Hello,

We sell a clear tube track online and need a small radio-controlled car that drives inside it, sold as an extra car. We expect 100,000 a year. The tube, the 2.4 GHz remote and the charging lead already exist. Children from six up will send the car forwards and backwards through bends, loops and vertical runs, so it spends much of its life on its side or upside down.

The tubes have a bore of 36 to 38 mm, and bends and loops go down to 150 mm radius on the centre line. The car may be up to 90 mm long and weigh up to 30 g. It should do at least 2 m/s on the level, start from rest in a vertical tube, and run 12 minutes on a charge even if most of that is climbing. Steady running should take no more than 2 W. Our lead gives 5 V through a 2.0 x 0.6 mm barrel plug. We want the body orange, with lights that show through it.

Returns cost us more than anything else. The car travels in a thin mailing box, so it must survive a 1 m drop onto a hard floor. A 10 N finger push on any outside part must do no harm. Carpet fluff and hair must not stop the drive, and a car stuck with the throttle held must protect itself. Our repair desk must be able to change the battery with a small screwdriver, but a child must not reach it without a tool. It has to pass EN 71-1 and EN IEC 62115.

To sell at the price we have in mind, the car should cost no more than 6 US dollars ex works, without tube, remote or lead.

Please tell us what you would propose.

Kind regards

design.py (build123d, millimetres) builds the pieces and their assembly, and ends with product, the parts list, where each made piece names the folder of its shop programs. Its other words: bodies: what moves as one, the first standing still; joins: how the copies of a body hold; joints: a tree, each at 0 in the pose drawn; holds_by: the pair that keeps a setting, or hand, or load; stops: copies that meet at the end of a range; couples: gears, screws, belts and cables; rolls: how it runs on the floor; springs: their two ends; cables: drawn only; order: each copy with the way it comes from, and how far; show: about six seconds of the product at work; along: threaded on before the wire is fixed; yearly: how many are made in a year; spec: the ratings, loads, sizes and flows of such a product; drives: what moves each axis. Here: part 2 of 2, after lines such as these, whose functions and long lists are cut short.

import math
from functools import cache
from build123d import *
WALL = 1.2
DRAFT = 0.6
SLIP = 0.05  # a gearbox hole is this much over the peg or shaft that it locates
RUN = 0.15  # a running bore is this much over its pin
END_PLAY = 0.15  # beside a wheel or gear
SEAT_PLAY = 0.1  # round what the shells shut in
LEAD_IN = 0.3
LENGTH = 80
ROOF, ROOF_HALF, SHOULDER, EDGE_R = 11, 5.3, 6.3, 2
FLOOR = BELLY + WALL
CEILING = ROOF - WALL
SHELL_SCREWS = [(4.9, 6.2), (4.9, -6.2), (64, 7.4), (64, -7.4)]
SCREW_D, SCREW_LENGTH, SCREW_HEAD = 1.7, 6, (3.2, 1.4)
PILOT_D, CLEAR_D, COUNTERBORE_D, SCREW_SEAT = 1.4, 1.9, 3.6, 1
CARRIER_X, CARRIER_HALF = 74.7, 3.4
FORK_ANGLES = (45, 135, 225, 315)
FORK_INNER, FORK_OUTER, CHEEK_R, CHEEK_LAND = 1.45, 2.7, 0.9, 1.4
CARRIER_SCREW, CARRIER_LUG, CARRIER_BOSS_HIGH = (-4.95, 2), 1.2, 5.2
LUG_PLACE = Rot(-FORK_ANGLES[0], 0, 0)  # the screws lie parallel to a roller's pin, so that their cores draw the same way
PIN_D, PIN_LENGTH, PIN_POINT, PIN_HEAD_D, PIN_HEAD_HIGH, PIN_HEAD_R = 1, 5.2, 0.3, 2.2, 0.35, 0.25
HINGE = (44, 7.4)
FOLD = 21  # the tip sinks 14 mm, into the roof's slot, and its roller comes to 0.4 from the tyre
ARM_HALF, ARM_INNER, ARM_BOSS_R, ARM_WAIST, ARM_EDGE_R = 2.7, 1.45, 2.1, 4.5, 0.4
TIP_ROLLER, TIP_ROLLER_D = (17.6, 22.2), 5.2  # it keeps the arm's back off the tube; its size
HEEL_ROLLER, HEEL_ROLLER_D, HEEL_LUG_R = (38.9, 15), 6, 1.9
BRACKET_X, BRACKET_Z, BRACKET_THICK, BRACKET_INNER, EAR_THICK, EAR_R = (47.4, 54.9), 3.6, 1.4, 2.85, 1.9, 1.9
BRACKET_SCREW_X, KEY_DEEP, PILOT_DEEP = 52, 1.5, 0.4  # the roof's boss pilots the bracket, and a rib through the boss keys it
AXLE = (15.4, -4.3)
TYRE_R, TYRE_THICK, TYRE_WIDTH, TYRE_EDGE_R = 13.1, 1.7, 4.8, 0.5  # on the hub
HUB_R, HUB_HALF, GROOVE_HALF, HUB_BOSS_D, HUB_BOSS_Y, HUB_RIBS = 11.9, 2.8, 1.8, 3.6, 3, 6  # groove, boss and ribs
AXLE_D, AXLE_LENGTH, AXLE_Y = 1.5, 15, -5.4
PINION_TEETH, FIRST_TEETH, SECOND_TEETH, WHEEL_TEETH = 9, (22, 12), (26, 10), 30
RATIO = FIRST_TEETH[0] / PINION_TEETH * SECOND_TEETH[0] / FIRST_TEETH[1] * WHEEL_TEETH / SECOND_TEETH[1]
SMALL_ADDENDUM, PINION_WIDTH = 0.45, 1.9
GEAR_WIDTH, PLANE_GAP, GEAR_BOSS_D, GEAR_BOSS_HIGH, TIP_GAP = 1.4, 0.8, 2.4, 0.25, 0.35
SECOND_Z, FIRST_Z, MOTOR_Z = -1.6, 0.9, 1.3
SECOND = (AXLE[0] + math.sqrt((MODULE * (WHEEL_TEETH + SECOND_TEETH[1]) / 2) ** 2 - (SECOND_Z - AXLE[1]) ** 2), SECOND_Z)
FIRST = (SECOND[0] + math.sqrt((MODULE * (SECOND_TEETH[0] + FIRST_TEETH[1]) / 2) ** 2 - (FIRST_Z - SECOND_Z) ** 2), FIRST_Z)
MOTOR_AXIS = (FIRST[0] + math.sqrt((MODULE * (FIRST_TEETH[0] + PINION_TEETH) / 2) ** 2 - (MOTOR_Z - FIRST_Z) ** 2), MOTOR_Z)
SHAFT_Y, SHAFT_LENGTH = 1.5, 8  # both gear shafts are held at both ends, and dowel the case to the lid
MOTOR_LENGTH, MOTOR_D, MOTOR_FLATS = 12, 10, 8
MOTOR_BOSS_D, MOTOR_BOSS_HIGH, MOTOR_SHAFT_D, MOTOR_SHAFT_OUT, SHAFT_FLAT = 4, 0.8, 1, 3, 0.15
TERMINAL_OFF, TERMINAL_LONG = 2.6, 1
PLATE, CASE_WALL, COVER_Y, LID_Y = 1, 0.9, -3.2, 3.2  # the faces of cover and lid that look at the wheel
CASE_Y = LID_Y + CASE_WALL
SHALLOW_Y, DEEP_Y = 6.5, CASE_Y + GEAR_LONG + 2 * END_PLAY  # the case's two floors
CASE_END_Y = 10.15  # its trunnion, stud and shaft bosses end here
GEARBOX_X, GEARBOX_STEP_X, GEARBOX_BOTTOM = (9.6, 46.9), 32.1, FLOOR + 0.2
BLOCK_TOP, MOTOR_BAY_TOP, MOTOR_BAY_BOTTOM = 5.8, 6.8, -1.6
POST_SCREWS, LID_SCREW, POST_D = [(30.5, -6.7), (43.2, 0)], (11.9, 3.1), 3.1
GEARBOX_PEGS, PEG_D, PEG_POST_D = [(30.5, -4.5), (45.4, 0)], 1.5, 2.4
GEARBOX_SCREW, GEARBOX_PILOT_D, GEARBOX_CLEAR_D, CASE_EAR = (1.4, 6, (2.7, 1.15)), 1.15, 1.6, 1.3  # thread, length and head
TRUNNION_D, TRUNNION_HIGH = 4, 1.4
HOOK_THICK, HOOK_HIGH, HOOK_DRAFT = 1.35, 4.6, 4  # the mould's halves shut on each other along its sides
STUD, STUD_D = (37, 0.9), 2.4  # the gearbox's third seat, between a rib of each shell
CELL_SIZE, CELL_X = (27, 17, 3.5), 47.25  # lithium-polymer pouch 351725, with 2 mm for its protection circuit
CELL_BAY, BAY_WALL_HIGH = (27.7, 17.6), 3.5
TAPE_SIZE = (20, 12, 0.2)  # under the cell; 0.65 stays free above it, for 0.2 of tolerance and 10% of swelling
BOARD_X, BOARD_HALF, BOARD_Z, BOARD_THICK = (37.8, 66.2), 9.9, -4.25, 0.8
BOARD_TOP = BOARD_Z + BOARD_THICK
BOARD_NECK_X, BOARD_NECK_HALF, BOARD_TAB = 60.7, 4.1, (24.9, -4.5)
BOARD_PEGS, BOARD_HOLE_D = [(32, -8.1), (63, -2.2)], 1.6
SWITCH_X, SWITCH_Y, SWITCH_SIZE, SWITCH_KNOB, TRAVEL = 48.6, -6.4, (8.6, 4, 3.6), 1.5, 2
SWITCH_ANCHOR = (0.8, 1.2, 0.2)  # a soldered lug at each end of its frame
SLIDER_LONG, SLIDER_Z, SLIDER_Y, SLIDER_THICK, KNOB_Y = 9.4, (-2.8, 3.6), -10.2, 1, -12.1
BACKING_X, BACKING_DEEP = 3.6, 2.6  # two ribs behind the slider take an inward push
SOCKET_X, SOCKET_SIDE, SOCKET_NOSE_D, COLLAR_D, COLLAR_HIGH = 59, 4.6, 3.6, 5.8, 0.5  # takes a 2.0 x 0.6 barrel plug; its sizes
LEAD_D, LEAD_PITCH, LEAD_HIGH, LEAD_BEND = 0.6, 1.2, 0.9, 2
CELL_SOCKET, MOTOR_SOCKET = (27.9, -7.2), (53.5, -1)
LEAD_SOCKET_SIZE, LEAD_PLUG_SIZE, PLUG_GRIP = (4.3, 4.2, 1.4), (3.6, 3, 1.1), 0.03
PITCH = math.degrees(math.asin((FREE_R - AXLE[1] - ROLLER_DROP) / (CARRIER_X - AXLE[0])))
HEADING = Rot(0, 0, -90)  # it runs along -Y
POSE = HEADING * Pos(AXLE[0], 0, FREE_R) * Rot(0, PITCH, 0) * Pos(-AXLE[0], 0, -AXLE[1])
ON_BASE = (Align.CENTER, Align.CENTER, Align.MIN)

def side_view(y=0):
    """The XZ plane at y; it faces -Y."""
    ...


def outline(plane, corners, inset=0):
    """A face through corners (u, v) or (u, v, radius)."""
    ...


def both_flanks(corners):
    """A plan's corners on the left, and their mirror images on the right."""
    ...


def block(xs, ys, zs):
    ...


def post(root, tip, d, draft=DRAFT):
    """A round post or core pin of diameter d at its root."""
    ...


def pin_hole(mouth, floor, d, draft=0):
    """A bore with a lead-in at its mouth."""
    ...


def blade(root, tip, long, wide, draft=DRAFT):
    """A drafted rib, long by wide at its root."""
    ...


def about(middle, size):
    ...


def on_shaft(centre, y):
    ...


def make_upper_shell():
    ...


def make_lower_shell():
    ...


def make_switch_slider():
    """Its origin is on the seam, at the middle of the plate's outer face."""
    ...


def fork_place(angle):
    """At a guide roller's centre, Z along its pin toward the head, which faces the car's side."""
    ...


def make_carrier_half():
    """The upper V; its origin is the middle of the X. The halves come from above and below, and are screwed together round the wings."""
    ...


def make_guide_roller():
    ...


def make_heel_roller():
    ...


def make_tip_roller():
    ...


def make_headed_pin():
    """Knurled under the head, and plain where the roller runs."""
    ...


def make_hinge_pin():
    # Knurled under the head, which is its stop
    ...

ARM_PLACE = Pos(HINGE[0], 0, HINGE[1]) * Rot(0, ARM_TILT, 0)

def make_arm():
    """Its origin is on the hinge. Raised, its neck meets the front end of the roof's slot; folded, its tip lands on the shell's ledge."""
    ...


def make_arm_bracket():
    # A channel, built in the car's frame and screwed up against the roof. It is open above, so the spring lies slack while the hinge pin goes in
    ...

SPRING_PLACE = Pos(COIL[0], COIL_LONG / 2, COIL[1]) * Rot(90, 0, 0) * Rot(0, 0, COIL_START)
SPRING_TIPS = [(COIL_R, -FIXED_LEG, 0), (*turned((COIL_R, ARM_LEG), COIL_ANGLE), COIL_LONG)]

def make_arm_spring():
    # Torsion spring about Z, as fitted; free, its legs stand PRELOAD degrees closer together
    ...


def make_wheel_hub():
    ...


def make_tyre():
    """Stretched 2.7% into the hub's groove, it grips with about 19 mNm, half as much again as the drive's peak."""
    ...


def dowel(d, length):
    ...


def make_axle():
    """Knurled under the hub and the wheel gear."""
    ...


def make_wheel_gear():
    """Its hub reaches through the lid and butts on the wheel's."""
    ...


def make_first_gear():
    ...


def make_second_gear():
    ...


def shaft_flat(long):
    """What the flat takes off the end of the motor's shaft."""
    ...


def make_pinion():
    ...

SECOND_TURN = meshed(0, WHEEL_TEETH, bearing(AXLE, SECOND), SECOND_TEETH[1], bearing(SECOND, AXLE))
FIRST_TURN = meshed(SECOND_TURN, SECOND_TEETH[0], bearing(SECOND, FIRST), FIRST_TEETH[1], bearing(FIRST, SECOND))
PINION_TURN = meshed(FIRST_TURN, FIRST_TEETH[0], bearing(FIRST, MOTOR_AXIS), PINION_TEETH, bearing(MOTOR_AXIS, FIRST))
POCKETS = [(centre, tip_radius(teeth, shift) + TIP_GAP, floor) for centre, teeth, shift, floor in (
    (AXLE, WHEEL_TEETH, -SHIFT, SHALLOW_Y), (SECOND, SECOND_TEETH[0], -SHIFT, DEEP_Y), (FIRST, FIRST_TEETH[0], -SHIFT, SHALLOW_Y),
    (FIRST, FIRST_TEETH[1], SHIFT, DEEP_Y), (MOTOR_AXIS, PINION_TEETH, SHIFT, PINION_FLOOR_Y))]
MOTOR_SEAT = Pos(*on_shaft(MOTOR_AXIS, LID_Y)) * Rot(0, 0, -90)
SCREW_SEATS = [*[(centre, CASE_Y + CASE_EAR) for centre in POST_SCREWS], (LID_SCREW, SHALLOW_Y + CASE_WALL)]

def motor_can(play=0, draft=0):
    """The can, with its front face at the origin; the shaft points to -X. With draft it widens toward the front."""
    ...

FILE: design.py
def gearbox_side(y):
    """The plate of lid or cover: a block beside the wheel, and a band round the motor."""
    (rear, front), motor_x = GEARBOX_X, about(MOTOR_AXIS[0], MOTOR_D)
    knee_x, knee_z = GEARBOX_STEP_X + WALL, FLOOR + BAY_WALL_HIGH + LEAD_IN
    return outline(side_view(y), [(rear, GEARBOX_BOTTOM, 1), (GEARBOX_STEP_X, GEARBOX_BOTTOM, 1), (GEARBOX_STEP_X, knee_z), (knee_x, knee_z + WALL), (knee_x, MOTOR_BAY_BOTTOM),
                                  (front, MOTOR_BAY_BOTTOM, 1), (front, -MOTOR_BAY_BOTTOM, 1), (motor_x[1] + 2, -MOTOR_BAY_BOTTOM, 1), (motor_x[1] - 1, MOTOR_BAY_TOP, 1),
                                  (motor_x[0], MOTOR_BAY_TOP), (motor_x[0] - 1, BLOCK_TOP), (rear, BLOCK_TOP, 1)])


def gear_room():
    return [post(on_shaft(centre, CASE_Y), on_shaft(centre, floor), 2 * radius) for centre, radius, floor in POCKETS]


@cache
def make_gearbox_case():
    # A tray on the far side, walled all round the gears; it carries the far end of each shaft
    with BuildPart() as case:
        for centre, radius, floor in POCKETS:
            add(post(on_shaft(centre, CASE_Y), on_shaft(centre, floor + CASE_WALL), 2 * (radius + CASE_WALL)))
        for screw, root in zip(POST_SCREWS, (FIRST, MOTOR_AXIS)):
            with BuildSketch(side_view(CASE_Y)):
                SlotCenterPoint((Vector(screw) + Vector(root)) / 2, screw, POST_D + 0.1)
            extrude(amount=-CASE_EAR)
        add(post(on_shaft(LID_SCREW, CASE_Y), on_shaft(LID_SCREW, SHALLOW_Y + CASE_WALL), POST_D + 0.1))
        add([post(on_shaft(centre, SHALLOW_Y + CASE_WALL), on_shaft(centre, CASE_END_Y), d, 0) for centre, d in ((AXLE, TRUNNION_D), (STUD, STUD_D))])
        add([post(on_shaft(centre, DEEP_Y), on_shaft(centre, CASE_END_Y), GEAR_BOSS_D) for centre in (FIRST, SECOND)])
        add(gear_room(), mode=Mode.SUBTRACT)
        add(pin_hole(on_shaft(AXLE, SHALLOW_Y), on_shaft(AXLE, CASE_END_Y), AXLE_D + RUN), mode=Mode.SUBTRACT)
        add([pin_hole(on_shaft(centre, DEEP_Y), on_shaft(centre, SHAFT_Y + SHAFT_LENGTH + END_PLAY), PIN_D + SLIP) for centre in (FIRST, SECOND)], mode=Mode.SUBTRACT)
        add([post(on_shaft(screw, CASE_Y), on_shaft(screw, seat), GEARBOX_CLEAR_D, 0) for screw, seat in SCREW_SEATS], mode=Mode.SUBTRACT)
    return case.part


@cache
def make_gearbox_lid():
    # The wall between gears and wheel; it seats the motor and the near ends of the gear shafts. Its two rear bosses stand in the hollow of the hub
    boss_end = SHAFT_Y - CASE_WALL
    with BuildPart() as lid:
        extrude(gearbox_side(LID_Y), amount=-CASE_WALL)
        add([post(on_shaft(centre, LID_Y), on_shaft(centre, CASE_Y), 2 * (radius + CASE_WALL), 0) for centre, radius, _ in POCKETS])
        add([post(on_shaft(centre, LID_Y), on_shaft(centre, boss_end), d) for centre, d in ((FIRST, GEAR_BOSS_D - 0.1), (SECOND, GEAR_BOSS_D + 0.2), (LID_SCREW, POST_D))])
        add([pin_hole(on_shaft(centre, CASE_Y), on_shaft(centre, SHAFT_Y), PIN_D + SLIP) for centre in (FIRST, SECOND)], mode=Mode.SUBTRACT)
        add(pin_hole(on_shaft(LID_SCREW, CASE_Y), on_shaft(LID_SCREW, boss_end), GEARBOX_PILOT_D, DRAFT), mode=Mode.SUBTRACT)
        for centre, d in ((AXLE, HUB_BOSS_D + 3 * RUN), (MOTOR_AXIS, MOTOR_BOSS_D + SLIP), *[(peg, PEG_D + SLIP) for peg in GEARBOX_PEGS]):
            add(pin_hole(on_shaft(centre, LID_Y), on_shaft(centre, CASE_Y), d), mode=Mode.SUBTRACT)
        add([post(on_shaft(screw, LID_Y), on_shaft(screw, CASE_Y), GEARBOX_CLEAR_D, 0) for screw in POST_SCREWS], mode=Mode.SUBTRACT)
    return lid.part


def motor_hook(wide):
    """It stands on the cover beside the can, and reaches past the end cap."""
    x = MOTOR_AXIS[0] - MOTOR_D / 2
    return blade((x, COVER_Y - PLATE, MOTOR_Z), (x, LID_Y - MOTOR_LENGTH - SLIP - CASE_WALL, MOTOR_Z), wide, HOOK_HIGH, HOOK_DRAFT)


@cache
def make_gearbox_cover():
    """The near half: a pale block beside the wheel, a window round the motor, and a hook behind its end cap."""
    outer = COVER_Y - PLATE
    pilot_floor = CASE_Y + CASE_EAR - GEARBOX_SCREW[1] - 0.6
    with BuildPart() as cover:
        extrude(gearbox_side(COVER_Y), amount=PLATE)
        add(motor_hook(2 * HOOK_THICK))
        with Locations(MOTOR_SEAT):
            add(motor_can(SLIP, DRAFT), mode=Mode.SUBTRACT)
        add(post(on_shaft(AXLE, COVER_Y), on_shaft(AXLE, -HUB_HALF - END_PLAY), HUB_BOSS_D))
        add(post(on_shaft(AXLE, outer), on_shaft(AXLE, outer - TRUNNION_HIGH), TRUNNION_D, 0))
        add(pin_hole(on_shaft(AXLE, -HUB_HALF - END_PLAY), on_shaft(AXLE, outer - TRUNNION_HIGH), AXLE_D + RUN), mode=Mode.SUBTRACT)
        for screw, peg in zip(POST_SCREWS, GEARBOX_PEGS):
            add([post(on_shaft(centre, COVER_Y), on_shaft(centre, LID_Y), d) for centre, d in ((screw, POST_D), (peg, PEG_POST_D))])
            add(post(on_shaft(peg, LID_Y), on_shaft(peg, CASE_Y - 0.1), PEG_D, 0))
            add(pin_hole(on_shaft(screw, LID_Y), on_shaft(screw, pilot_floor), GEARBOX_PILOT_D, DRAFT), mode=Mode.SUBTRACT)
    return cover.part


# ---------------------------------------------------------------- board and bought parts


def board_corners():
    """The board's outline: a neck between the screw tubes for the aerial, and a tab beside the wheel for the cell's socket."""
    (rear, front), (tab_x, tab_y) = BOARD_X, BOARD_TAB
    nose = both_flanks([(BOARD_NECK_X, -BOARD_HALF), (BOARD_NECK_X, -BOARD_NECK_HALF), (front, -BOARD_NECK_HALF)])
    return [(x, y, 1) for x, y in (*nose, (rear, BOARD_HALF), (rear, tab_y), (tab_x, tab_y), (tab_x, -BOARD_HALF))]


def make_board():
    with BuildPart() as board:
        extrude(outline(Plane.XY, board_corners()), amount=BOARD_THICK)
        with Locations(*BOARD_PEGS):
            Hole(BOARD_HOLE_D / 2)
    return board.part


def make_motor():
    with BuildPart() as motor:
        add(motor_can())
        add(post((0, 0, 0), (-MOTOR_BOSS_HIGH, 0, 0), MOTOR_BOSS_D, 0))
        add(post((MOTOR_LENGTH, 0, 0), (MOTOR_LENGTH + 0.6, 0, 0), 3, 0))
        for side in (1, -1):
            add(block((MOTOR_LENGTH, MOTOR_LENGTH + TERMINAL_LONG), about(side * TERMINAL_OFF, 0.3), about(0, 1.2)))
        add(post((-MOTOR_BOSS_HIGH, 0, 0), (MOTOR_LENGTH + 0.05, 0, 0), MOTOR_SHAFT_D + 0.04, 0), mode=Mode.SUBTRACT)
    return motor.part


def make_motor_shaft():
    with BuildPart() as shaft:
        Cylinder(MOTOR_SHAFT_D / 2, MOTOR_SHAFT_OUT + MOTOR_LENGTH, align=ON_BASE)
        add(shaft_flat(PINION_WIDTH - LEAD_IN), mode=Mode.SUBTRACT)
    return shaft.part


def make_cell():
    with BuildPart() as cell:
        Box(*CELL_SIZE, align=ON_BASE)
        fillet(cell.edges().filter_by(Axis.X), 1.2)
    return cell.part


def make_foam_tape():
    with BuildPart() as tape:
        Box(*TAPE_SIZE, align=ON_BASE)
    return tape.part


def make_switch():
    long, wide, high = SWITCH_SIZE
    with BuildPart() as switch:
        Box(long, wide, high, align=ON_BASE)
        Box(long + 2 * SWITCH_ANCHOR[0], *SWITCH_ANCHOR[1:], align=ON_BASE)
        add(block(about(0, SWITCH_KNOB + TRAVEL), (-wide / 2, 0), about(high / 2, SWITCH_KNOB + 0.06)), mode=Mode.SUBTRACT)
        add(block(about(0, 2 * SWITCH_KNOB + TRAVEL), (-1.03, 0.03), about(high / 2, SWITCH_KNOB + 0.06)), mode=Mode.SUBTRACT)
    return switch.part


def make_switch_knob():
    with BuildPart() as knob:
        add(block(about(0, SWITCH_KNOB), (SLIDER_Y + 0.1 - SWITCH_Y, 0), about(SWITCH_SIZE[2] / 2, SWITCH_KNOB)))
        add(block(about(0, 2 * SWITCH_KNOB), (-1, 0), about(SWITCH_SIZE[2] / 2, SWITCH_KNOB)))
    return knob.part


def make_charge_socket():
    """Upright socket for a 2.0 x 0.6 barrel plug."""
    body, top = CEILING - SEAT_PLAY - BOARD_TOP, ROOF + 0.2 - BOARD_TOP
    with BuildPart() as socket:
        Box(SOCKET_SIDE, SOCKET_SIDE, body, align=ON_BASE)
        fillet(socket.edges().filter_by(Axis.Z), 0.5)
        Cylinder(SOCKET_NOSE_D / 2, top, align=ON_BASE)
        chamfer(socket.faces().sort_by(Axis.Z)[-1].edges(), LEAD_IN)
        with BuildSketch(Plane.XY.offset(top)):
            Circle(1.05)
            Circle(0.3, mode=Mode.SUBTRACT)
        extrude(amount=-7, mode=Mode.SUBTRACT)
    return socket.part


def plug_body(grip):
    """Built in its socket's frame; its two unlike keys let it in one way only."""
    long, wide, high = LEAD_PLUG_SIZE
    rear, top = -LEAD_SOCKET_SIZE[0] / 2, LEAD_SOCKET_SIZE[2]
    with BuildPart() as plug:
        add(block((rear, rear + long), about(0, wide + grip), (top - high, top)))
        add(block(about(0, 1), (0, wide / 2 + 0.3), (top - high, top)))
        add(block(about(0, 0.6), (0, -wide / 2 - 0.3), (top - high, top)))
    return plug.part


def make_lead_plug():
    with BuildPart() as plug:
        add(plug_body(PLUG_GRIP))
        chamfer(plug.faces().sort_by(Axis.Z)[0].edges(), LEAD_IN / 2)
    return plug.part


def make_lead_socket():
    with BuildPart() as socket:
        Box(*LEAD_SOCKET_SIZE, align=ON_BASE)
        add(plug_body(0), mode=Mode.SUBTRACT)
    return socket.part


def tapping_screw(d, length, head):
    """Pan head with a cross recess; the shank points to -Z."""
    head_r, high = head[0] / 2, head[1]
    with BuildPart() as screw:
        section = [(0, -length), (0.15, -length), (d / 2, 0.8 * d - length), (d / 2, 0), (head_r, 0), (head_r, high, d / 3), (0, high)]
        revolve(outline(Plane.XZ, section), Axis.Z)
        with Locations((0, 0, high)):
            Box(d, d / 4, d, mode=Mode.SUBTRACT)
            Box(d / 4, d, d, mode=Mode.SUBTRACT)
    return screw.part


def make_screw():
    return tapping_screw(SCREW_D, SCREW_LENGTH, SCREW_HEAD)


def make_gearbox_screw():
    return tapping_screw(*GEARBOX_SCREW)


def across(centre, y, turn=0):
    """The place of a piece whose Z lies along the car's +Y."""
    return POSE * Pos(*on_shaft(centre, y)) * Rot(-90, 0, 0) * Rot(0, 0, turn)


CARRIER_PLACE = POSE * Pos(CARRIER_X, 0, 0)
FLIP = Rot(180, 0, 0)
ROTOR_PLACE = across(MOTOR_AXIS, LID_Y + MOTOR_SHAFT_OUT, PINION_TURN) * FLIP
HALVES = (Location(), FLIP)

if __name__ == "__main__":
    guide_roller, pin, screw = make_guide_roller(), make_headed_pin(), make_screw()
    assembly = Compound(children=[
        POSE * make_lower_shell(),  # Lower shell-1
        POSE * make_upper_shell(),  # Upper shell-1
        POSE * Pos(SWITCH_X + TRAVEL / 2, SLIDER_Y, 0) * make_switch_slider(),  # Switch slider-1
        *[CARRIER_PLACE * half * make_carrier_half() for half in HALVES],  # Carrier half
        *[CARRIER_PLACE * fork_place(angle) * guide_roller for angle in FORK_ANGLES],  # Guide roller
        *[CARRIER_PLACE * fork_place(angle) * Pos(0, 0, FORK_OUTER) * pin for angle in FORK_ANGLES],  # Headed pin
        POSE * ARM_PLACE * make_arm(),  # Arm-1
        across(TIP_ROLLER, 0) * make_tip_roller(),  # Tip roller-1
        across(HEEL_ROLLER, 0) * make_heel_roller(),  # Heel roller-1
        across(TIP_ROLLER, ARM_HALF) * pin,  # Headed pin-5
        across(HEEL_ROLLER, -ARM_HALF) * FLIP * pin,  # Headed pin-6
        POSE * make_arm_bracket(),  # Arm bracket-1
        across(HINGE, -BRACKET_INNER - EAR_THICK) * FLIP * make_hinge_pin(),  # Hinge pin-1
        POSE * SPRING_PLACE * make_arm_spring(),  # Arm spring-1
        POSE * make_gearbox_case(),  # Gearbox case-1
        POSE * make_gearbox_lid(),  # Gearbox lid-1
        POSE * make_gearbox_cover(),  # Gearbox cover-1
        across(AXLE, 0) * make_wheel_hub(),  # Wheel hub-1
        across(AXLE, 0) * make_tyre(),  # Tyre-1
        across(AXLE, AXLE_Y) * make_axle(),  # Axle-1
        across(AXLE, HUB_BOSS_Y) * make_wheel_gear(),  # Wheel gear-1
        across(SECOND, DEEP_Y - END_PLAY, SECOND_TURN) * FLIP * make_second_gear(),  # Second gear-1
        across(FIRST, CASE_Y + END_PLAY, FIRST_TURN) * make_first_gear(),  # First gear-1
        *[across(centre, SHAFT_Y) * dowel(PIN_D, SHAFT_LENGTH) for centre in (FIRST, SECOND)],  # Gear shaft
        POSE * MOTOR_SEAT * make_motor(),  # Motor-1
        ROTOR_PLACE * make_motor_shaft(),  # Motor shaft-1
        ROTOR_PLACE * make_pinion(),  # Pinion-1
        POSE * Pos(CELL_X, 0, FLOOR + TAPE_SIZE[2]) * make_cell(),  # Cell-1
        POSE * Pos(CELL_X, 0, FLOOR) * make_foam_tape(),  # Foam tape-1
        POSE * Pos(0, 0, BOARD_Z) * make_board(),  # Board-1
        POSE * Pos(SWITCH_X, SWITCH_Y, BOARD_TOP) * make_switch(),  # Switch-1
        POSE * Pos(SWITCH_X + TRAVEL / 2, SWITCH_Y, BOARD_TOP) * make_switch_knob(),  # Switch knob-1
        POSE * Pos(SOCKET_X, 0, BOARD_TOP) * make_charge_socket(),  # Charge socket-1
        *[POSE * Pos(*place, BOARD_TOP) * make_lead_socket() for place in (CELL_SOCKET, MOTOR_SOCKET)],  # Lead socket
        *[POSE * Pos(*place, BOARD_TOP) * make_lead_plug() for place in (CELL_SOCKET, MOTOR_SOCKET)],  # Lead plug
        *[POSE * Pos(x, y, -SCREW_SEAT) * FLIP * screw for x, y in SHELL_SCREWS],  # Screw
        *[across(centre, seat) * make_gearbox_screw() for centre, seat in SCREW_SEATS],  # Gearbox screw
        *[CARRIER_PLACE * half * LUG_PLACE * Pos(*CARRIER_SCREW, CARRIER_LUG) * screw for half in HALVES],  # Screw
        POSE * Pos(BRACKET_SCREW_X, 0, BRACKET_Z) * FLIP * screw,  # Screw-7
    ])


def at(x, y, z):
    """A point of the car, as it stands on the floor."""
    return list((POSE * Pos(x, y, z)).position)


def way(x, y, z):
    """A direction of the car, as it stands on the floor."""
    return list((HEADING * Rot(0, PITCH, 0) * Pos(x, y, z)).position)


def pin_way(angle):
    return list(Plane(CARRIER_PLACE * fork_place(angle)).z_dir)


def moulded(folder, material, finish):
    return {"folder": folder, "material": material, "finish": finish}


def put(copies, direction, travel):
    return {"put": copies.split(", "), "from": direction, "travel": travel}


def lead(finish, *points):
    return {"d": LEAD_D, "finish": finish, "through": [["frame", at(*point), way(*direction)] for point, direction in points]}


LEFT, RIGHT, UP, DOWN, AHEAD = way(0, 1, 0), way(0, -1, 0), way(0, 0, 1), way(0, 0, -1), way(1, 0, 0)
ORANGE, WHITE, NATURAL = "#ff8200 clear plastic", "#f0f0f2 plastic", "#dcdcde plastic"
MOTOR = "brushed DC motor M10, flat can 10 x 8 x 12, 3.7 V, 35000 rpm, 2 ohm, stall 1.85 mNm, D-cut shaft 1 mm, suppressed by a ring varistor"
TRAIN = RATIO * 0.9 ** 3 / 1000  # N m at the wheel for each mNm at the motor, through three meshes
STALL_TORQUE = round(1.85 * TRAIN, 4)  # what the train is built for
SWITCH = "slide switch SPDT, surface mount with two anchor lugs, 8.6 x 4 x 3.6, 2 mm travel with detent, 6 V 2 A"
FORKS = {1: (1, 4), 2: (2, 3)}  # the forks of the upper and the lower carrier half
CELL_END, CELL_MIDDLE = CELL_X - CELL_SIZE[0] / 2, FLOOR + TAPE_SIZE[2] + CELL_SIZE[2] / 2
PLUG_Z, TERMINAL_Y = BOARD_TOP + LEAD_HIGH, LID_Y - MOTOR_LENGTH - 0.7 * TERMINAL_LONG


def plug_end(socket, side):
    return socket[0] - LEAD_SOCKET_SIZE[0] / 2, socket[1] + side * LEAD_PITCH / 2, PLUG_Z


def cell_lead(finish, side):
    """Aft through the gap in the bay's wall, and up round the end of the board's tab."""
    (x, y, z), gap_y = plug_end(CELL_SOCKET, side), BOARD_TAB[1] - 1.2 + side * 0.45
    turn_x, radius = BOARD_TAB[0], (z - CELL_MIDDLE) / 2
    return lead(finish, ((CELL_END, gap_y, CELL_MIDDLE), (-1, 0, 0)), ((CELL_END - 3.5, gap_y, CELL_MIDDLE), (-1, 0, 0)), ((turn_x, y, CELL_MIDDLE), (-1, 0, 0)),
                ((turn_x - radius, y, z - radius), (0, 0, 1)), ((turn_x, y, z), (1, 0, 0)), ((x, y, z), (1, 0, 0)))


def motor_lead(finish, side):
    """Up from the plug, aft over the switch, across the top of the can, and down behind the end cap to its terminal."""
    (x, y, z), rise, terminal_x = plug_end(MOTOR_SOCKET, side), 0.45 * side, MOTOR_AXIS[0] - side * TERMINAL_OFF
    over = MOTOR_Z + MOTOR_FLATS / 2 + 2 * LEAD_D
    return lead(finish, ((x, y, z), (-1, 0, 0.2)), ((SWITCH_X - 0.4, -3 + rise, 0.4 + rise), (-0.6, -0.7, 0.8)), ((SWITCH_X - BACKING_X, -5.4, 3 + rise), (-1, -0.15, 0.6)),
                ((MOTOR_AXIS[0] + MOTOR_D / 2, -5.3 + rise / 2, 5.7 + rise), (-1, rise / 2 - 0.2, 0.5 - rise / 2)), ((terminal_x, TERMINAL_Y + LEAD_BEND, over), (0, -1, 0)),
                ((terminal_x, TERMINAL_Y, over - LEAD_BEND), (0, 0, -1)), ((terminal_x, TERMINAL_Y, MOTOR_Z + 0.6), (0, 0, -1)))


product = {
    "name": "Radio-controlled toy racer for a tube track",
    "yearly": 100000,
    "pieces": {
        "Lower shell": moulded("lower_shell", "ABS", ORANGE),
        "Upper shell": moulded("upper_shell", "ABS", ORANGE),
        "Switch slider": moulded("switch_slider", "ABS", "#ff8200 plastic"),
        "Carrier half": moulded("carrier_half", "ABS", WHITE),
        "Guide roller": moulded("guide_roller", "acetal (POM)", NATURAL),
        "Arm": moulded("arm", "acetal (POM)", WHITE),
        "Tip roller": moulded("tip_roller", "acetal (POM)", NATURAL),
        "Heel roller": moulded("heel_roller", "acetal (POM)", NATURAL),
        "Arm bracket": moulded("arm_bracket", "ABS", WHITE),
        "Gearbox case": moulded("gearbox_case", "acetal (POM)", WHITE),
        "Gearbox lid": moulded("gearbox_lid", "acetal (POM)", WHITE),
        "Gearbox cover": moulded("gearbox_cover", "acetal (POM)", WHITE),
        "Wheel hub": moulded("wheel_hub", "ABS", WHITE),
        "Tyre": moulded("tyre", "rubber NR", "black rubber"),
        "Wheel gear": moulded("wheel_gear", "acetal (POM)", NATURAL),
        "Second gear": moulded("second_gear", "PA6", NATURAL),
        "First gear": moulded("first_gear", "acetal (POM)", NATURAL),
        "Pinion": moulded("pinion", "PA6", NATURAL),
        "Headed pin": {"folder": "headed_pin", "material": "cold-heading steel C10C", "finish": "nickel"},
        "Axle": {"folder": "axle", "material": "cold-heading steel C10C", "finish": "nickel"},
        "Hinge pin": {"folder": "hinge_pin", "material": "cold-heading steel C10C", "finish": "nickel"},
        "Arm spring": {"folder": "arm_spring", "material": "stainless spring steel 301", "finish": "stainless steel"},
        "Board": {"folder": "board", "material": "FR4", "finish": "green"},
        "Gear shaft": {"bought": "ISO2338 1x8"},
        "Screw": {"bought": "TAPPING 1.7x6"},
        "Gearbox screw": {"bought": "TAPPING 1.4x6"},
        "Motor": {"bought": MOTOR, "material": "steel", "finish": "zinc steel", "grams": 4},
        "Motor shaft": {"bought": MOTOR, "material": "steel", "finish": "steel", "grams": 0.1},
        "Cell": {"bought": "lithium-polymer pouch cell 351725, 3.7 V 0.11 Ah 20 C, with a protection circuit that reads its own thermistor", "finish": "aluminium", "grams": 3.2},
        "Foam tape": {"bought": "foam tape, double-sided, 20 x 12 x 0.2", "material": "foam", "finish": "white foam", "grams": 0.02},
        "Switch": {"bought": SWITCH, "finish": "nickel", "grams": 0.3},
        "Switch knob": {"bought": SWITCH, "finish": "black plastic", "grams": 0.03},
        "Charge socket": {"bought": "DC socket 2.0 x 0.6, upright, surface mount with two anchor lugs, 5 V 0.5 A", "finish": "black plastic", "grams": 0.5},
        "Lead socket": {"bought": "connector socket JST ACH BM02B-ACHSS, 2 poles, top entry, surface mount, 2 A", "finish": "white plastic", "grams": 0.03},
        "Lead plug": {"bought": "connector plug JST ACH ACHR-02V-S, 2 poles, keyed, crimped on its leads, 2 A", "finish": "white plastic", "grams": 0.03},
    },
    "bodies": {
        "frame": ["Lower shell-1"],
        "wheel": ["Wheel hub-1", "Tyre-1", "Axle-1", "Wheel gear-1"],
        "second gear": ["Second gear-1"],
        "first gear": ["First gear-1"],
        "rotor": ["Motor shaft-1", "Pinion-1"],
        "arm": ["Arm-1", "Headed pin-5", "Headed pin-6"],
        "tip roller": ["Tip roller-1"],
        "heel roller": ["Heel roller-1"],
        **{f"guide roller {k}": [f"Guide roller-{k}"] for k in (1, 2, 3, 4)},
        "slider": ["Switch slider-1", "Switch knob-1"],  # the fork pushes the knob, with play
    },
    "joins": [
        *[[f"Headed pin-{k}", f"Carrier half-{half}", "press"] for half, forks in FORKS.items() for k in forks],
        ["Headed pin-5", "Arm-1", "press"], ["Headed pin-6", "Arm-1", "press"],
        ["Hinge pin-1", "Arm bracket-1", "press"],
        ["Wheel hub-1", "Axle-1", "press"], ["Wheel gear-1", "Axle-1", "press"],
        ["Tyre-1", "Wheel hub-1", "press"],  # stretched over the rim into the groove
        ["Pinion-1", "Motor shaft-1", "press"],
        ["Switch-1", "Board-1", "solder"], ["Charge socket-1", "Board-1", "solder"],
        *[join for k in (1, 2) for join in ([f"Lead socket-{k}", "Board-1", "solder"], [f"Lead plug-{k}", f"Lead socket-{k}", "press"])],
        ["Foam tape-1", "Cell-1", "glue"], ["Foam tape-1", "Lower shell-1", "glue"],
    ],
    "joints": [
        {"name": "drive wheel", "type": "hinge", "on": "frame", "moves": "wheel", "at": at(*on_shaft(AXLE, 0)), "axis": LEFT},
        *[{"name": name, "type": "hinge", "on": "frame", "moves": name, "at": at(*on_shaft(centre, (CASE_Y + DEEP_Y) / 2)), "axis": LEFT} for name, centre in (("second gear", SECOND), ("first gear", FIRST))],
        {"name": "rotor", "type": "hinge", "on": "frame", "moves": "rotor", "at": at(*on_shaft(MOTOR_AXIS, LID_Y)), "axis": LEFT},
        {"name": "arm", "type": "hinge", "on": "frame", "moves": "arm", "at": at(*on_shaft(HINGE, 0)), "axis": RIGHT, "range": [0, FOLD]},
        {"name": "tip roller", "type": "hinge", "on": "arm", "moves": "tip roller", "at": at(*on_shaft(TIP_ROLLER, 0)), "axis": RIGHT},
        {"name": "heel roller", "type": "hinge", "on": "arm", "moves": "heel roller", "at": at(*on_shaft(HEEL_ROLLER, 0)), "axis": RIGHT},
        *[{"name": f"guide roller {k}", "type": "hinge", "on": "frame", "moves": f"guide roller {k}", "at": list((CARRIER_PLACE * fork_place(angle)).position), "axis": pin_way(angle)}
          for k, angle in enumerate(FORK_ANGLES, 1)],
        {"name": "switch", "type": "slide", "on": "frame", "moves": "slider", "at": at(SWITCH_X, SLIDER_Y, 0), "axis": AHEAD, "range": [-TRAVEL, 0], "holds_by": ["Switch knob-1", "Switch-1"]},
    ],
    "stops": [
        *[{"joint": "arm", "at": end, "between": ["Arm-1", "Upper shell-1"]} for end in (0, FOLD)],
        *[{"joint": "switch", "at": end, "between": ["Switch slider-1", "Upper shell-1"]} for end in (0, -TRAVEL)],
    ],
    "couples": [
        {"follows": "second gear", "drive": "drive wheel", "ratio": -WHEEL_TEETH / SECOND_TEETH[1], "between": ["Second gear-1", "Wheel gear-1"]},
        {"follows": "first gear", "drive": "second gear", "ratio": -SECOND_TEETH[0] / FIRST_TEETH[1], "between": ["First gear-1", "Second gear-1"]},
        {"follows": "rotor", "drive": "first gear", "ratio": -FIRST_TEETH[0] / PINION_TEETH, "between": ["Pinion-1", "First gear-1"]},
    ],

    # The motor gives 1 mNm an ampere over its idle 0.07 A; with cell, fuse, bridge and shunt it comes to 3 ohm. Rated is at its lasting 0.5 A (0.43 mNm); peak is stalled, at 1.25 A (1.17 mNm).
    # A vertical climb takes 4.4 mNm and 0.45 A, at 2 m/s. The speed is that on the level, at 0.18 A: 1950 rpm or 2.7 m/s.
    "drives": [{"joint": "drive wheel", "by": ["Motor-1", "Motor shaft-1"], "rated": round(0.43 * TRAIN, 4), "peak": round(1.17 * TRAIN, 4), "speed": 11700, "brake": False}],
    # On a floor the lower guide rollers lean 45 degrees and run on their edges; in the tube they stand square to the wall
    "rolls": {"along": [0, -1, 0], "wheels": [["drive wheel", "Tyre-1"], ["guide roller 2", "Guide roller-2"], ["guide roller 3", "Guide roller-3"]], "driven_by": "drive wheel"},
    "springs": [{"copy": "Arm spring-1", **{end: [body, list((POSE * SPRING_PLACE * Pos(*tip)).position)] for end, body, tip in zip(("from", "to"), ("frame", "arm"), SPRING_TIPS)}}],
    # Rails: VBAT, 3.7 V from the cell through a resettable fuse that holds 0.75 A (0.6 A when warm); VM, the same through the slide switch at ON, which is the stop control and
    # cuts the drive, for the bridge and two lights; +3V0, 15 mA from the regulator, for the receiver and the bridge's logic; VCHG, 5 V from the charge socket through a diode against a reversed plug.
    # The charger gives 67 mA, reaches the cell only through the switch at OFF, and has its own light; while VCHG is there, a transistor holds the regulator off, and with it the bridge.
    # Motor: H-bridge DRV8837 (1.8 A), by the red and blue leads and their plug; the receiver reads a shunt and cuts the drive after 0.5 s over 0.8 A. Cell: red and black leads and their plug.
    # Motor and cell are bought with leads and plugs on. The aerial is a chip on the board. There is no brake, encoder or fan, and no lead crosses a joint.
    "cables": [cell_lead("red plastic", 1), cell_lead("black plastic", -1), motor_lead("red plastic", 1), motor_lead("blue plastic", -1)],
    # The gears, the axle's bearings and the bores of the six rollers get silicone grease, which harms neither the tyre nor the shells
    "order": [
        {"group": "wheel", "steps": [{"put": ["Wheel hub-1"]}, put("Tyre-1", LEFT, 8), put("Axle-1", LEFT, 14)]},
        # The pinion is pressed on with the shaft's rear end on an anvil, and so is the wheel gear
        {"group": "motor", "steps": [{"put": ["Motor-1", "Motor shaft-1"]}, put("Gearbox lid-1", LEFT, 7), put("Pinion-1", LEFT, 5)]},
        {"group": "gearbox", "steps": [
            {"put": ["Gearbox cover-1"]}, put("@wheel", LEFT, 12), put("@motor", LEFT, 21), put("Wheel gear-1", LEFT, 8), put("Gear shaft-1, Gear shaft-2", LEFT, 10),
            put("First gear-1", LEFT, 8), put("Second gear-1", LEFT, 8), put("Gearbox case-1", LEFT, 8), put("Gearbox screw-1, Gearbox screw-2, Gearbox screw-3", LEFT, 12)]},
        *[{"group": f"carrier {half}", "steps": [
            {"put": [f"Carrier half-{half}"]},
            *[step for k in forks for step in (put(f"Guide roller-{k}", AHEAD, 10), put(f"Headed pin-{k}", pin_way(FORK_ANGLES[k - 1]), 7))]]} for half, forks in FORKS.items()],
        {"group": "arm", "steps": [
            {"put": ["Arm-1"]}, put("Tip roller-1", UP, 7), put("Headed pin-5", LEFT, 7), put("Heel roller-1", AHEAD, 12), put("Headed pin-6", RIGHT, 7),
            put("Arm spring-1", DOWN, 10), put("Arm bracket-1", AHEAD, 12), put("Hinge pin-1", RIGHT, 11)]},
        {"group": "top", "steps": [{"put": ["Upper shell-1"]}, put("@arm", DOWN, 30), put("Screw-7", DOWN, 14)]},
        {"group": "board", "steps": [{"put": ["Board-1"]}, put("Switch-1, Switch knob-1", UP, 5), put("Charge socket-1, Lead socket-1, Lead socket-2", UP, 5)]},
        {"put": ["Lower shell-1"]}, put("Foam tape-1", UP, 12), put("Cell-1", UP, 12), put("@board", UP, 8), put("Lead plug-1", UP, 8), put("@gearbox", UP, 22), put("Lead plug-2", UP, 16),
        put("Switch slider-1", UP, 10), put("@top", UP, 20), put("Screw-1, Screw-2, Screw-3, Screw-4", DOWN, 16),
        put("@carrier 1", UP, 15), put("@carrier 2", DOWN, 15), put("Screw-5", way(*(LUG_PLACE * Pos(0, 0, 1)).position), 18), put("Screw-6", way(*(LUG_PLACE * Pos(0, 0, -1)).position), 18),
    ],
    "show": [
        {"move": {"switch": -TRAVEL}, "seconds": 0.4},
        {"move": {"switch": 0}, "seconds": 0.4},
        {"light": True, "seconds": 0.4},
        {"move": {"arm": FOLD}, "seconds": 0.8},
        {"move": {"drive wheel": 540, "arm": 9, "tip roller": round(540 * 2 * TYRE_R / TIP_ROLLER_D), "heel roller": round(540 * 2 * TYRE_R / HEEL_ROLLER_D)}, "seconds": 2},
        {"move": {"drive wheel": 0, "tip roller": 0, "heel roller": 0}, "seconds": 1.6},
        {"move": {"arm": 0}, "seconds": 0.6},
    ],
    "spec": {"grams": 25, "size": [None, LENGTH, None], "volts": 3.7, "watts": 2, "run_hours": 0.2, "use": "toy, indoor",
             "loads": [{"joint": "drive wheel", "newton_metres": STALL_TORQUE}, {"joint": "arm", "newtons": 10}]},
}
